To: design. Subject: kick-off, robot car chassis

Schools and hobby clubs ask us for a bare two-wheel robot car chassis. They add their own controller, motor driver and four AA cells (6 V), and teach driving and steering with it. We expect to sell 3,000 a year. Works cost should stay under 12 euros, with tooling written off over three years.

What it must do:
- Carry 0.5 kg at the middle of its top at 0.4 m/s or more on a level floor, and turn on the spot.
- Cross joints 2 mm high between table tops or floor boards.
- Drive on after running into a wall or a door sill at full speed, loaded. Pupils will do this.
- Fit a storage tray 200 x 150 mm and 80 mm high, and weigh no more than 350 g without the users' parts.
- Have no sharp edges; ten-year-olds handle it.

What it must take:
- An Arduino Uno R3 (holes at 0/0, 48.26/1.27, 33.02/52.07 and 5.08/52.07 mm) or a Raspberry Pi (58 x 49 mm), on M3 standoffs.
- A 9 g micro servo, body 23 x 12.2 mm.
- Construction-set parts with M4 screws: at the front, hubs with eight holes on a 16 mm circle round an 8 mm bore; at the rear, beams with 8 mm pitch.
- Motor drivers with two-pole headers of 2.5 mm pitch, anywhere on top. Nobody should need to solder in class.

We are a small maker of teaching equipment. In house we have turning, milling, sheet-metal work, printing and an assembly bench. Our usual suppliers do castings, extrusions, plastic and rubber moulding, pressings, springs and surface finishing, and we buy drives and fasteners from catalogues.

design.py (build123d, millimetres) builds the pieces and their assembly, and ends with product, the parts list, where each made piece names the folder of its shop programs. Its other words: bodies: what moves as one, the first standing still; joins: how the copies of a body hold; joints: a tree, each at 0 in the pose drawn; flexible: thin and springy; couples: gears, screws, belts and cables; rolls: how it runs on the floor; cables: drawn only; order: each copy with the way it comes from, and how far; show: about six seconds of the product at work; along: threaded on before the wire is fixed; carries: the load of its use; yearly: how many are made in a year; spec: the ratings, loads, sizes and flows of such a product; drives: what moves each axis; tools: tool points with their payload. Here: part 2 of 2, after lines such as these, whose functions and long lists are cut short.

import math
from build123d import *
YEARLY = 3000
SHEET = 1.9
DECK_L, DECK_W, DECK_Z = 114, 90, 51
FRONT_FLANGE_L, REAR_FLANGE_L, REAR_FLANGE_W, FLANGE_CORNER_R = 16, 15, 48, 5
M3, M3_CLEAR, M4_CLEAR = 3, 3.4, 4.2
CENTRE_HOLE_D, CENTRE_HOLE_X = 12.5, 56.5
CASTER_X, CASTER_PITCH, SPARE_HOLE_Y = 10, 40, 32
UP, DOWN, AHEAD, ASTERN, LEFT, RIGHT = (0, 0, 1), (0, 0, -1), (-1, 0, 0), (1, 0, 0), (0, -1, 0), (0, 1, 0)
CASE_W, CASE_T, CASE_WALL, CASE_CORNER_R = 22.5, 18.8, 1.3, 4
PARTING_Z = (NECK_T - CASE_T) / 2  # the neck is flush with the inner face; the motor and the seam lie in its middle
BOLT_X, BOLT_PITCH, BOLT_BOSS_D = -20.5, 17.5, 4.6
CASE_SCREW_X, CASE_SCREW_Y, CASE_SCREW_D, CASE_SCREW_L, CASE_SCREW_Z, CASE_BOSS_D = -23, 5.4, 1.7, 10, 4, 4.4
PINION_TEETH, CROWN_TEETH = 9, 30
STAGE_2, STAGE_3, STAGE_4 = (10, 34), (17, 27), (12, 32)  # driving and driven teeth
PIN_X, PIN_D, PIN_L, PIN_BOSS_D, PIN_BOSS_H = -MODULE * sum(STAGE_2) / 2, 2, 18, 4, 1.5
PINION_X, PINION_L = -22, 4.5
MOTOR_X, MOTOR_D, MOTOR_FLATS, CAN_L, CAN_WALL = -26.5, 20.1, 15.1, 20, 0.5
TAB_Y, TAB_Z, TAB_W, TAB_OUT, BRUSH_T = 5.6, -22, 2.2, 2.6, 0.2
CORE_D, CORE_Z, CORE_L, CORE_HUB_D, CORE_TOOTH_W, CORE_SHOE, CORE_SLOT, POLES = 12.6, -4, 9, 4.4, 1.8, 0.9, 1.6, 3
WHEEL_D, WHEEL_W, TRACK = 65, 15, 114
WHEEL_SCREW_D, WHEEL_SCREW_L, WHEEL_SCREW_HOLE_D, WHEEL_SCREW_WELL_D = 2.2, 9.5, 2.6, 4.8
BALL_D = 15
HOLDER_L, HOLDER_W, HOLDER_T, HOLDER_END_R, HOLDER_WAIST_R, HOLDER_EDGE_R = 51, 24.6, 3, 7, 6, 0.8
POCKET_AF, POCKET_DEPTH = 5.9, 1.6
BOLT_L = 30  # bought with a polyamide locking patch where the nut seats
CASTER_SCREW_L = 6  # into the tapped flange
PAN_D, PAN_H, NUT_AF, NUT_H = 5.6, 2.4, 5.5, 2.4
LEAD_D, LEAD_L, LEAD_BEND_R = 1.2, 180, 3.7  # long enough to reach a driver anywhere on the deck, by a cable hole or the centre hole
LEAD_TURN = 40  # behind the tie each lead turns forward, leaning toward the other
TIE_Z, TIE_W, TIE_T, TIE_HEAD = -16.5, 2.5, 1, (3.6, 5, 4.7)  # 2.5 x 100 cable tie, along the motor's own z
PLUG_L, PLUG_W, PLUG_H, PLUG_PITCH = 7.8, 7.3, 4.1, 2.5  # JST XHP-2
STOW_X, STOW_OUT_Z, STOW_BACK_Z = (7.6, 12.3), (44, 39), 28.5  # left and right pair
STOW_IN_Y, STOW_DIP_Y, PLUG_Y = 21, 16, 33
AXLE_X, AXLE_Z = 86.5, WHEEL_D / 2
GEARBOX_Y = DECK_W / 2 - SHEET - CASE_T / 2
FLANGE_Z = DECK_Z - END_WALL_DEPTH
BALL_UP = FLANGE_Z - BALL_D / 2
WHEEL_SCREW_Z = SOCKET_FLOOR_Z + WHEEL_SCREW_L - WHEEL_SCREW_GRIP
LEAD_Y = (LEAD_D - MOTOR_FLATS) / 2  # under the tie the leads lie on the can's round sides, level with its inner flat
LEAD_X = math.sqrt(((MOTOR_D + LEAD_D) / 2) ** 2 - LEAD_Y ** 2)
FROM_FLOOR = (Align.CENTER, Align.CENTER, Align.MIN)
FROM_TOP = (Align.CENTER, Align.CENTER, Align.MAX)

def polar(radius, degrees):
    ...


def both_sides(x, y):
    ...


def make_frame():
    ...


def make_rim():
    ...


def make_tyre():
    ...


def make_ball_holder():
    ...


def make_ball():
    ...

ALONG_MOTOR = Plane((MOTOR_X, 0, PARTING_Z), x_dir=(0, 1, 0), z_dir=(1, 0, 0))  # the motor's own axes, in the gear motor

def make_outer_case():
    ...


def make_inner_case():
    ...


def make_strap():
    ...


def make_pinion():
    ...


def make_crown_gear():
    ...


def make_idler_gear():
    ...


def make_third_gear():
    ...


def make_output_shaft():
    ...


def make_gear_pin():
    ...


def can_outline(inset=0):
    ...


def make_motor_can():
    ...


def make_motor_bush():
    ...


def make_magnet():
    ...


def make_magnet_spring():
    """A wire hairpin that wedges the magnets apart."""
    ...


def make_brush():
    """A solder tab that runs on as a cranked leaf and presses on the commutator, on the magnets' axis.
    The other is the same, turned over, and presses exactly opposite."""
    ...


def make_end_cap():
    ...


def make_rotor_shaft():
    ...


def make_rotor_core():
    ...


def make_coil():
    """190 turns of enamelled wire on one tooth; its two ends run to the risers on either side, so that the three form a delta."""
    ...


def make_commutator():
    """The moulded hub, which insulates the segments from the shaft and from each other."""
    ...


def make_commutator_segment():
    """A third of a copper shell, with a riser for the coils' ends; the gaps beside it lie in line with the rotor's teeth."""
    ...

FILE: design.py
# ================================================================ fasteners and plugs
def pan_screw(diameter, length, head_d, head_h, point=0.0):
    with BuildPart() as screw:
        Cylinder(head_d / 2, head_h, align=FROM_FLOOR)
        fillet(screw.edges().group_by(Axis.Z)[-1], head_h / 2)
        with BuildSketch(Plane.XY.offset(head_h)):  # cross recess
            Rectangle(head_d * 0.55, head_d * 0.14)
            Rectangle(head_d * 0.14, head_d * 0.55)
        extrude(amount=-head_h * 0.6, mode=Mode.SUBTRACT)
        Cylinder(diameter / 2, length - point, align=FROM_TOP)
        if point:
            with Locations((0, 0, point - length)):
                Cone(diameter / 10, diameter / 2, point, align=FROM_TOP)
        else:
            chamfer(screw.edges().group_by(Axis.Z)[0], diameter * 0.12)
    return screw.part


def tapping_screw(diameter, length):
    return pan_screw(diameter, length, 1.9 * diameter, 0.83 * diameter, point=0.8 * diameter)


def make_motor_bolt():
    return pan_screw(M3, BOLT_L, PAN_D, PAN_H)


def make_caster_screw():
    return pan_screw(M3, CASTER_SCREW_L, PAN_D, PAN_H)


def make_wheel_screw():
    return tapping_screw(WHEEL_SCREW_D, WHEEL_SCREW_L)


def make_case_screw():
    return tapping_screw(CASE_SCREW_D, CASE_SCREW_L)


def make_nut():
    with BuildPart() as nut:
        Cylinder(NUT_AF * 0.58, NUT_H, align=FROM_FLOOR)
        chamfer(nut.edges().filter_by(GeomType.CIRCLE), 0.4)
        with BuildSketch():
            RegularPolygon(NUT_AF / 2, 6, major_radius=False)
            Circle(M3 / 2, mode=Mode.SUBTRACT)
        extrude(amount=NUT_H, mode=Mode.INTERSECT)
    return nut.part


def make_plug():
    """The leads enter from +x, the header's pins from -x; two ribs key it."""
    with BuildPart() as plug:
        Box(PLUG_L, PLUG_W, PLUG_H, align=FROM_FLOOR)
        with Locations((0, 0, PLUG_H)):
            with GridLocations(0, PLUG_W - 2, 1, 2):
                Box(PLUG_L, 0.8, 0.7, align=FROM_FLOOR)
        for end, size in ((PLUG_L / 2, LEAD_D + 0.6), (-PLUG_L / 2, 0.9)):
            with Locations((end, 0, PLUG_H / 2)):
                with GridLocations(0, PLUG_PITCH, 1, 2):
                    Box(PLUG_L / 2, size, size, mode=Mode.SUBTRACT)
    return plug.part


def make_cable_tie():
    """Drawn tight round the motor's can and both leads, under the strap; its head is at +x, its tail cut flush."""
    with BuildPart() as tie:
        with BuildSketch():
            for grow, mode in ((TIE_T, Mode.ADD), (0, Mode.SUBTRACT)):
                lead, can = LEAD_D / 2 + grow, MOTOR_D / 2 + grow
                touch = math.degrees(math.atan2(LEAD_Y, LEAD_X) + math.acos((MOTOR_D - LEAD_D) / (MOTOR_D + LEAD_D)))
                span = [Vector(LEAD_X, LEAD_Y) + polar(lead, touch), Vector(polar(can, touch))]
                add(can_outline(-grow), mode=mode)
                with Locations((0, LEAD_Y)):
                    SlotCenterToCenter(2 * LEAD_X, 2 * lead, mode=mode)
                Polygon(*span, *[(-point.X, point.Y) for point in span[::-1]], align=None, mode=mode)
        extrude(amount=TIE_W / 2, both=True)
        with Locations((MOTOR_D / 2, 0)):
            head = Box(*TIE_HEAD, align=(Align.MIN, Align.CENTER, Align.CENTER))
        fillet(head.faces().sort_by(Axis.X)[-1].edges(), TIE_T / 2)
    return tie.part


# ================================================================ assembly
SIDES = {"left": -1, "right": 1}
GEARBOXES = [Location((AXLE_X, side * GEARBOX_Y, AXLE_Z), (-90 * side, 0, 0)) for side in SIDES.values()]
MOTORS = [gearbox * ALONG_MOTOR.location for gearbox in GEARBOXES]
WHEELS = [gearbox * Pos(0, 0, TRACK / 2 - GEARBOX_Y) for gearbox in GEARBOXES]
BOLTS = [gearbox * Pos(x, y) for gearbox in GEARBOXES for x, y in both_sides(BOLT_X, BOLT_PITCH / 2)]
CASTER = Location((CASTER_X, 0, FLANGE_Z), (180, 0, 0))
TIES = [motor * Pos(0, 0, TIE_Z) * Rot(0, turn, 0) for motor, turn in zip(MOTORS, (0, 180))]  # heads toward the deck
PLUGS = [Pos(x, side * PLUG_Y, FLANGE_Z + SHEET) * Rot(0, 0, -90 * side) for x, side in zip(STOW_X, SIDES.values())]

if __name__ == "__main__":
    rim, tyre, strap, brush, plug, cable_tie = make_rim(), make_tyre(), make_strap(), make_brush(), make_plug(), make_cable_tie()
    outer_case, inner_case, gear_pin = make_outer_case(), make_inner_case(), make_gear_pin()
    pinion, crown_gear, idler_gear, third_gear, output_shaft = make_pinion(), make_crown_gear(), make_idler_gear(), make_third_gear(), make_output_shaft()
    motor_can, motor_bush, end_cap, magnet, magnet_spring = make_motor_can(), make_motor_bush(), make_end_cap(), make_magnet(), make_magnet_spring()
    rotor_shaft, rotor_core, coil, commutator, segment = make_rotor_shaft(), make_rotor_core(), make_coil(), make_commutator(), make_commutator_segment()
    motor_bolt, nut, caster_screw, wheel_screw, case_screw = make_motor_bolt(), make_nut(), make_caster_screw(), make_wheel_screw(), make_case_screw()
    assembly = Compound(children=[
        Location((0, 0, DECK_Z)) * make_frame(),  # Frame-1
        *[at * rim for at in WHEELS],  # Rim
        *[at * tyre for at in WHEELS],  # Tyre
        *[at * Pos(0, 0, WHEEL_SCREW_Z) * wheel_screw for at in WHEELS],  # Wheel screw
        CASTER * make_ball_holder(),  # Ball holder-1
        CASTER * Pos(0, 0, BALL_UP) * make_ball(),  # Ball-1
        *[CASTER * Pos(x, y, HOLDER_T - POCKET_DEPTH) * caster_screw for x, y in both_sides(0, CASTER_PITCH / 2)],  # Caster screw
        *[at * Pos(0, 0, CASE_T / 2 + SHEET) * motor_bolt for at in BOLTS],  # Motor bolt
        *[at * Pos(0, 0, -CASE_T / 2 - NUT_H) * nut for at in BOLTS],  # Nut
        *[at * outer_case for at in GEARBOXES],  # Outer case
        *[at * inner_case for at in GEARBOXES],  # Inner case
        *[at * Pos(x, y, CASE_SCREW_Z) * case_screw for at in GEARBOXES for x, y in both_sides(CASE_SCREW_X, CASE_SCREW_Y)],  # Case screw
        *[at * Pos(0, 0, PARTING_Z) * strap for at in GEARBOXES],  # Strap
        *[at * Pos(PIN_X, 0, CASE_T / 2) * gear_pin for at in GEARBOXES],  # Gear pin
        *[at * Pos(PIN_X, 0) * crown_gear for at in GEARBOXES],  # Crown gear
        *[at * idler_gear for at in GEARBOXES],  # Idler gear
        *[at * Pos(PIN_X, 0) * third_gear for at in GEARBOXES],  # Third gear
        *[at * output_shaft for at in GEARBOXES],  # Output shaft
        *[at * Pos(0, 0, PINION_X - MOTOR_X) * pinion for at in MOTORS],  # Pinion
        *[at * motor_can for at in MOTORS],  # Motor can
        *[at * motor_bush for at in MOTORS],  # Motor bush
        *[at * end_cap for at in MOTORS],  # End cap
        *[at * Rot(0, 0, turn) * magnet for at in MOTORS for turn in (0, 180)],  # Magnet
        *[at * magnet_spring for at in MOTORS],  # Magnet spring
        *[at * Pos(0, 0, TAB_Z) * Rot(0, turn, 0) * brush for at in MOTORS for turn in (0, 180)],  # Brush
        *[at * rotor_shaft for at in MOTORS],  # Rotor shaft
        *[at * rotor_core for at in MOTORS],  # Rotor core
        *[at * Rot(0, 0, 360 / POLES * k) * coil for at in MOTORS for k in range(POLES)],  # Coil
        *[at * commutator for at in MOTORS],  # Commutator
        *[at * Rot(0, 0, 360 / POLES * (k + 0.5)) * segment for at in MOTORS for k in range(POLES)],  # Commutator segment
        *[at * cable_tie for at in TIES],  # Cable tie
        *[at * plug for at in PLUGS],  # Plug
    ])

GEAR_MOTOR = "TT gearbox motor, round neck, size 130, 1:48, 3-6 V, 1.5 A stalled, 200 rpm, double shaft with end holes 7 deep"
GEAR_MOTOR_PARTS = {  # material, finish, estimated grams each, copies in one gear motor
    "Outer case": ("ABS", "#f5d90a plastic", 3.7, 1), "Inner case": ("ABS", "#f5d90a plastic", 3.8, 1),
    "Case screw": ("steel", "zinc steel", 0.2, 2), "Strap": ("PVC", "clear", 0.5, 1), "Gear pin": ("steel", "steel", 0.4, 1),
    "Pinion": ("acetal (POM)", "white plastic", 0.1, 1), "Crown gear": ("acetal (POM)", "white plastic", 0.6, 1),
    "Idler gear": ("acetal (POM)", "white plastic", 0.8, 1), "Third gear": ("acetal (POM)", "white plastic", 0.5, 1),
    "Output shaft": ("acetal (POM)", "white plastic", 1.7, 1),
    "Motor can": ("steel", "zinc steel", 5.3, 1), "Motor bush": ("sintered bronze", "bronze", 0.3, 1), "End cap": ("PA6", "black plastic", 0.8, 1),
    "Magnet": ("ferrite", "dark grey paint", 2.5, 2), "Magnet spring": ("spring steel", "steel", 0.1, 1), "Brush": ("phosphor bronze", "copper", 0.05, 2),
    "Rotor shaft": ("steel", "steel", 0.9, 1), "Rotor core": ("electrical steel M400-50A", "steel", 4.2, 1),
    "Coil": ("copper", "copper", 0.7, POLES), "Commutator": ("PA6-GF30", "natural white nylon", 0.15, 1), "Commutator segment": ("copper", "copper", 0.07, POLES)}
STALL_TORQUE, WHEEL_RPM, PAYLOAD_KG = 0.08, 200, 0.5


def copies(number, *pieces):
    """The copies of these pieces in gear motor 1 or 2."""
    each = {piece: GEAR_MOTOR_PARTS[piece][3] for piece in pieces}
    return [f"{piece}-{count * (number - 1) + k + 1}" for piece, count in each.items() for k in range(count)]


def rounded_way(*points):
    """Points and headings along straight runs between these corners, which are rounded to the leads' bend radius."""
    line = FilletPolyline(*points, radius=LEAD_BEND_R)
    return [(edge @ 0, edge % 0) for edge in line.order_edges()] + [(line @ 1, line % 1)], line.length


def motor_leads(motor, plug, side, out_z):
    """A red and a black lead, LEAD_L from solder tab to plug: back under the tie, round, forward into the nose, across it and back.
    Red is the upper one on both sides and takes the same pole of both plugs, so that the same polarity drives both wheels the same way."""
    leads = []
    for pole, colour in ((1, "red"), (-1, "black")):
        hand = -side * pole
        tab = Vector(hand * TAB_Y, LEAD_D / 4 - MOTOR_FLATS / 2 - TAB_OUT, TAB_Z)
        held = Vector(hand * LEAD_X, LEAD_Y, TIE_Z)
        back, across = Vector(0, 0, 1), Vector(polar(1, -90 - hand * LEAD_TURN))
        free, chord = held + back * TIE_W / 2, (held - tab).normalized()
        on_motor = [(tab, chord * 2 * chord.Z - back), (held, back), (free, back),
                    (free + (back + across) * LEAD_BEND_R, across), (free + across * 2 * LEAD_BEND_R, -back)]
        way = [((motor * Pos(point)).position, (motor * Pos(heading)).position - motor.position) for point, heading in on_motor]
        contact = (plug * Pos(PLUG_L / 2 - 1, -pole * PLUG_PITCH / 2, PLUG_H / 2)).position
        x, y = contact.X, side * (STOW_IN_Y - hand * PLUG_PITCH / 2)
        start, end = Vector(FRONT_FLANGE_L + LEAD_BEND_R, y, out_z), Vector(x, side * STOW_DIP_Y, STOW_BACK_Z)

        def stowed(fold):
            return rounded_way(start, (x, y, out_z), (x, -side * fold, out_z), (x, -side * fold, STOW_BACK_Z), end)

        used = (held - tab).length + TIE_W / 2 + math.pi * LEAD_BEND_R + (start - way[-1][0]).length + stowed(0)[1] + (contact - end).length
        way += [*stowed((LEAD_L - used) / 2)[0], (contact, (0, side, 0))]
        leads.append({"d": LEAD_D, "finish": f"{colour} plastic", "through": [["frame", list(point), list(heading)] for point, heading in way]})
    return leads


bodies = {"frame": ["Frame-1"], "ball": ["Ball-1"]}
joints = [{"name": "caster", "type": "ball", "on": "frame", "moves": "ball", "at": [CASTER_X, 0, BALL_D / 2], "axis": list(LEFT)}]
couples, drives, cables = [], [], []
order = [{"put": ["Frame-1"]},
         {"group": "caster", "steps": [{"put": ["Ball holder-1"]}, {"put": ["Ball-1"], "from": list(DOWN), "travel": 20}]},
         {"put": ["@caster"], "from": list(DOWN), "travel": 10},
         {"put": ["Caster screw-1", "Caster screw-2"], "from": list(DOWN), "travel": 25}]
for n, (name, side) in enumerate(SIDES.items(), 1):
    wheel, third, idler, crown, rotor = (f"{name} {body}" for body in ("wheel", "third gear", "idler", "crown gear", "rotor"))
    bodies |= {wheel: [f"Output shaft-{n}", f"Rim-{n}", f"Tyre-{n}", f"Wheel screw-{n}"], third: copies(n, "Third gear"), idler: copies(n, "Idler gear"),
               crown: copies(n, "Crown gear"), rotor: copies(n, "Rotor shaft", "Rotor core", "Coil", "Commutator", "Commutator segment", "Pinion")}
    for body, x, axis in ((wheel, 0, LEFT), (third, PIN_X, LEFT), (idler, 0, LEFT), (crown, PIN_X, LEFT), (rotor, MOTOR_X, ASTERN)):
        at = [AXLE_X + x, side * (GEARBOX_Y + PARTING_Z), AXLE_Z]
        joints.append({"name": body, "type": "hinge", "on": "frame", "moves": body, "at": at, "axis": list(axis)})
    couples += [{"follows": third, "drive": wheel, "ratio": -STAGE_4[1] / STAGE_4[0], "between": copies(n, "Third gear", "Output shaft")},
                {"follows": idler, "drive": third, "ratio": -STAGE_3[1] / STAGE_3[0], "between": copies(n, "Idler gear", "Third gear")},
                {"follows": crown, "drive": idler, "ratio": -STAGE_2[1] / STAGE_2[0], "between": copies(n, "Crown gear", "Idler gear")},
                {"follows": rotor, "drive": crown, "ratio": side * CROWN_TEETH / PINION_TEETH, "between": copies(n, "Pinion", "Crown gear")}]
    drives.append({"joint": wheel, "by": copies(n, "Motor can", "Rotor shaft"), "rated": STALL_TORQUE / 4, "peak": STALL_TORQUE, "speed": WHEEL_RPM * 6})
    cables += motor_leads(MOTORS[n - 1], PLUGS[n - 1], side, STOW_OUT_Z[n - 1])
    order += [{"group": f"{name} drive", "steps": [{"put": copies(n, *GEAR_MOTOR_PARTS)}, {"put": [f"Cable tie-{n}"], "in_place": "tied"}]},
              {"put": [f"@{name} drive"], "path": [[0, -side * 10, 0], [-8, 0, 0], [0, 0, -40]]},
              {"put": [f"Motor bolt-{2 * n - 1}", f"Motor bolt-{2 * n}"], "from": [0, side, 0], "travel": 35},
              {"put": [f"Nut-{2 * n - 1}", f"Nut-{2 * n}"], "path": [[0, -side * 10, 0], [0, 0, -30]]}]
order += [{"put": ["Plug-1", "Plug-2"], "path": [[15, 0, 0], [0, 0, -20]]}]
for n, (name, side) in enumerate(SIDES.items(), 1):
    outward = [0, side, 0]
    order += [{"group": f"{name} wheel", "steps": [{"put": [f"Rim-{n}"]}, {"put": [f"Tyre-{n}"], "from": outward, "travel": 20}]},
              {"put": [f"@{name} wheel"], "from": outward, "travel": 15},
              {"put": [f"Wheel screw-{n}"], "from": outward, "travel": 25}]

product = {
    "name": "Two-wheel aluminium robot chassis",
    "yearly": YEARLY,
    "pieces": {
        "Frame": {"folder": "frame", "material": "aluminium 5052-H32", "finish": "#a23aa6 anodised"},
        "Rim": {"folder": "rim", "material": "PP", "finish": "#e6e4e4 plastic"},
        "Tyre": {"folder": "tyre", "material": "rubber NR", "finish": "black rubber"},
        "Ball holder": {"folder": "ball_holder", "material": "acetal (POM)", "finish": "white plastic"},
        "Ball": {"bought": f"BALL {BALL_D}", "finish": "chrome"},
        "Caster screw": {"bought": f"ISO7045 M3x{CASTER_SCREW_L}"},
        "Motor bolt": {"bought": f"ISO7045 M3x{BOLT_L}"},
        "Nut": {"bought": "ISO4032 M3"},
        "Wheel screw": {"bought": f"TAPPING {WHEEL_SCREW_D}x{WHEEL_SCREW_L}"},
        "Cable tie": {"bought": "cable tie 2.5 x 100, nylon, 80 N", "material": "pa66", "finish": "natural white nylon", "grams": 0.3, "flexible": True},
        "Plug": {"bought": f"JST XHP-2 plug, 2 poles, 3 A, crimped on the motor's {LEAD_L} mm leads, the black one with a sleeved resettable fuse, 0.5 A hold, 1 A trip, within 40 mm of the motor", "material": "PA6", "finish": "white plastic", "grams": 0.3},
        **{piece: {"bought": GEAR_MOTOR, "material": material, "finish": finish, "grams": grams, "flexible": piece in ("Strap", "Brush")}
           for piece, (material, finish, grams, _) in GEAR_MOTOR_PARTS.items()}},
    "bodies": bodies,
    # A tyre is a stretch fit, whose tension carries the torque; only the lips that keep it on sideways are a snap.
    # It is drawn as moulded, and grows a millimetre on the rim
    "joins": [["Tyre-1", "Rim-1", "snap"], ["Tyre-2", "Rim-2", "snap"], ["Ball-1", "Ball holder-1", "snap"],
              ["Rim-1", "Output shaft-1", "press"], ["Rim-2", "Output shaft-2", "press"],
              ["Cable tie-1", "Motor can-1", "tie"], ["Cable tie-2", "Motor can-2", "tie"]],
    "joints": joints,
    "couples": couples,
    "drives": drives,
    "rolls": {"along": list(AHEAD), "wheels": [["left wheel", "Tyre-1"], ["right wheel", "Tyre-2"], ["caster.turn", "Ball-1"]]},
    "tools": [{"on": "Frame-1", "at": [CENTRE_HOLE_X, 0, DECK_Z], "payload_kg": PAYLOAD_KG}],
    "carries": [{"on": ["Frame-1"], "newtons": round(PAYLOAD_KG * 9.81)}],
    # 6 V from four AA cells, 2.5 A with both motors stalled, through a switch that serves as the stop, a 2 A slow fuse against
    # shorts, and a dual H-bridge of 1.5 A a channel. Each motor's black lead has a resettable fuse (0.5 A hold, 1 A trip, some 0.8 ohm),
    # which cuts off one jammed motor within some 20 s, when its winding is about 70 K and its can some 10 K warmer.
    # Each motor takes 0.12 A idle, 0.47 A at its rated torque and 1.25 A stalled behind its fuse, by two 26 AWG leads from its 3 A plug.
    # It has no brake, encoder or sensor.
    "cables": cables,
    "order": order,
    "show": [{"move": {"roll": 250}, "seconds": 2}, {"move": {"roll": -120}, "seconds": 2.5}, {"move": {"roll": 0}, "seconds": 1.5}],
    "spec": {"grams": 275, "size": [170, 130, 65], "volts": 6},
}
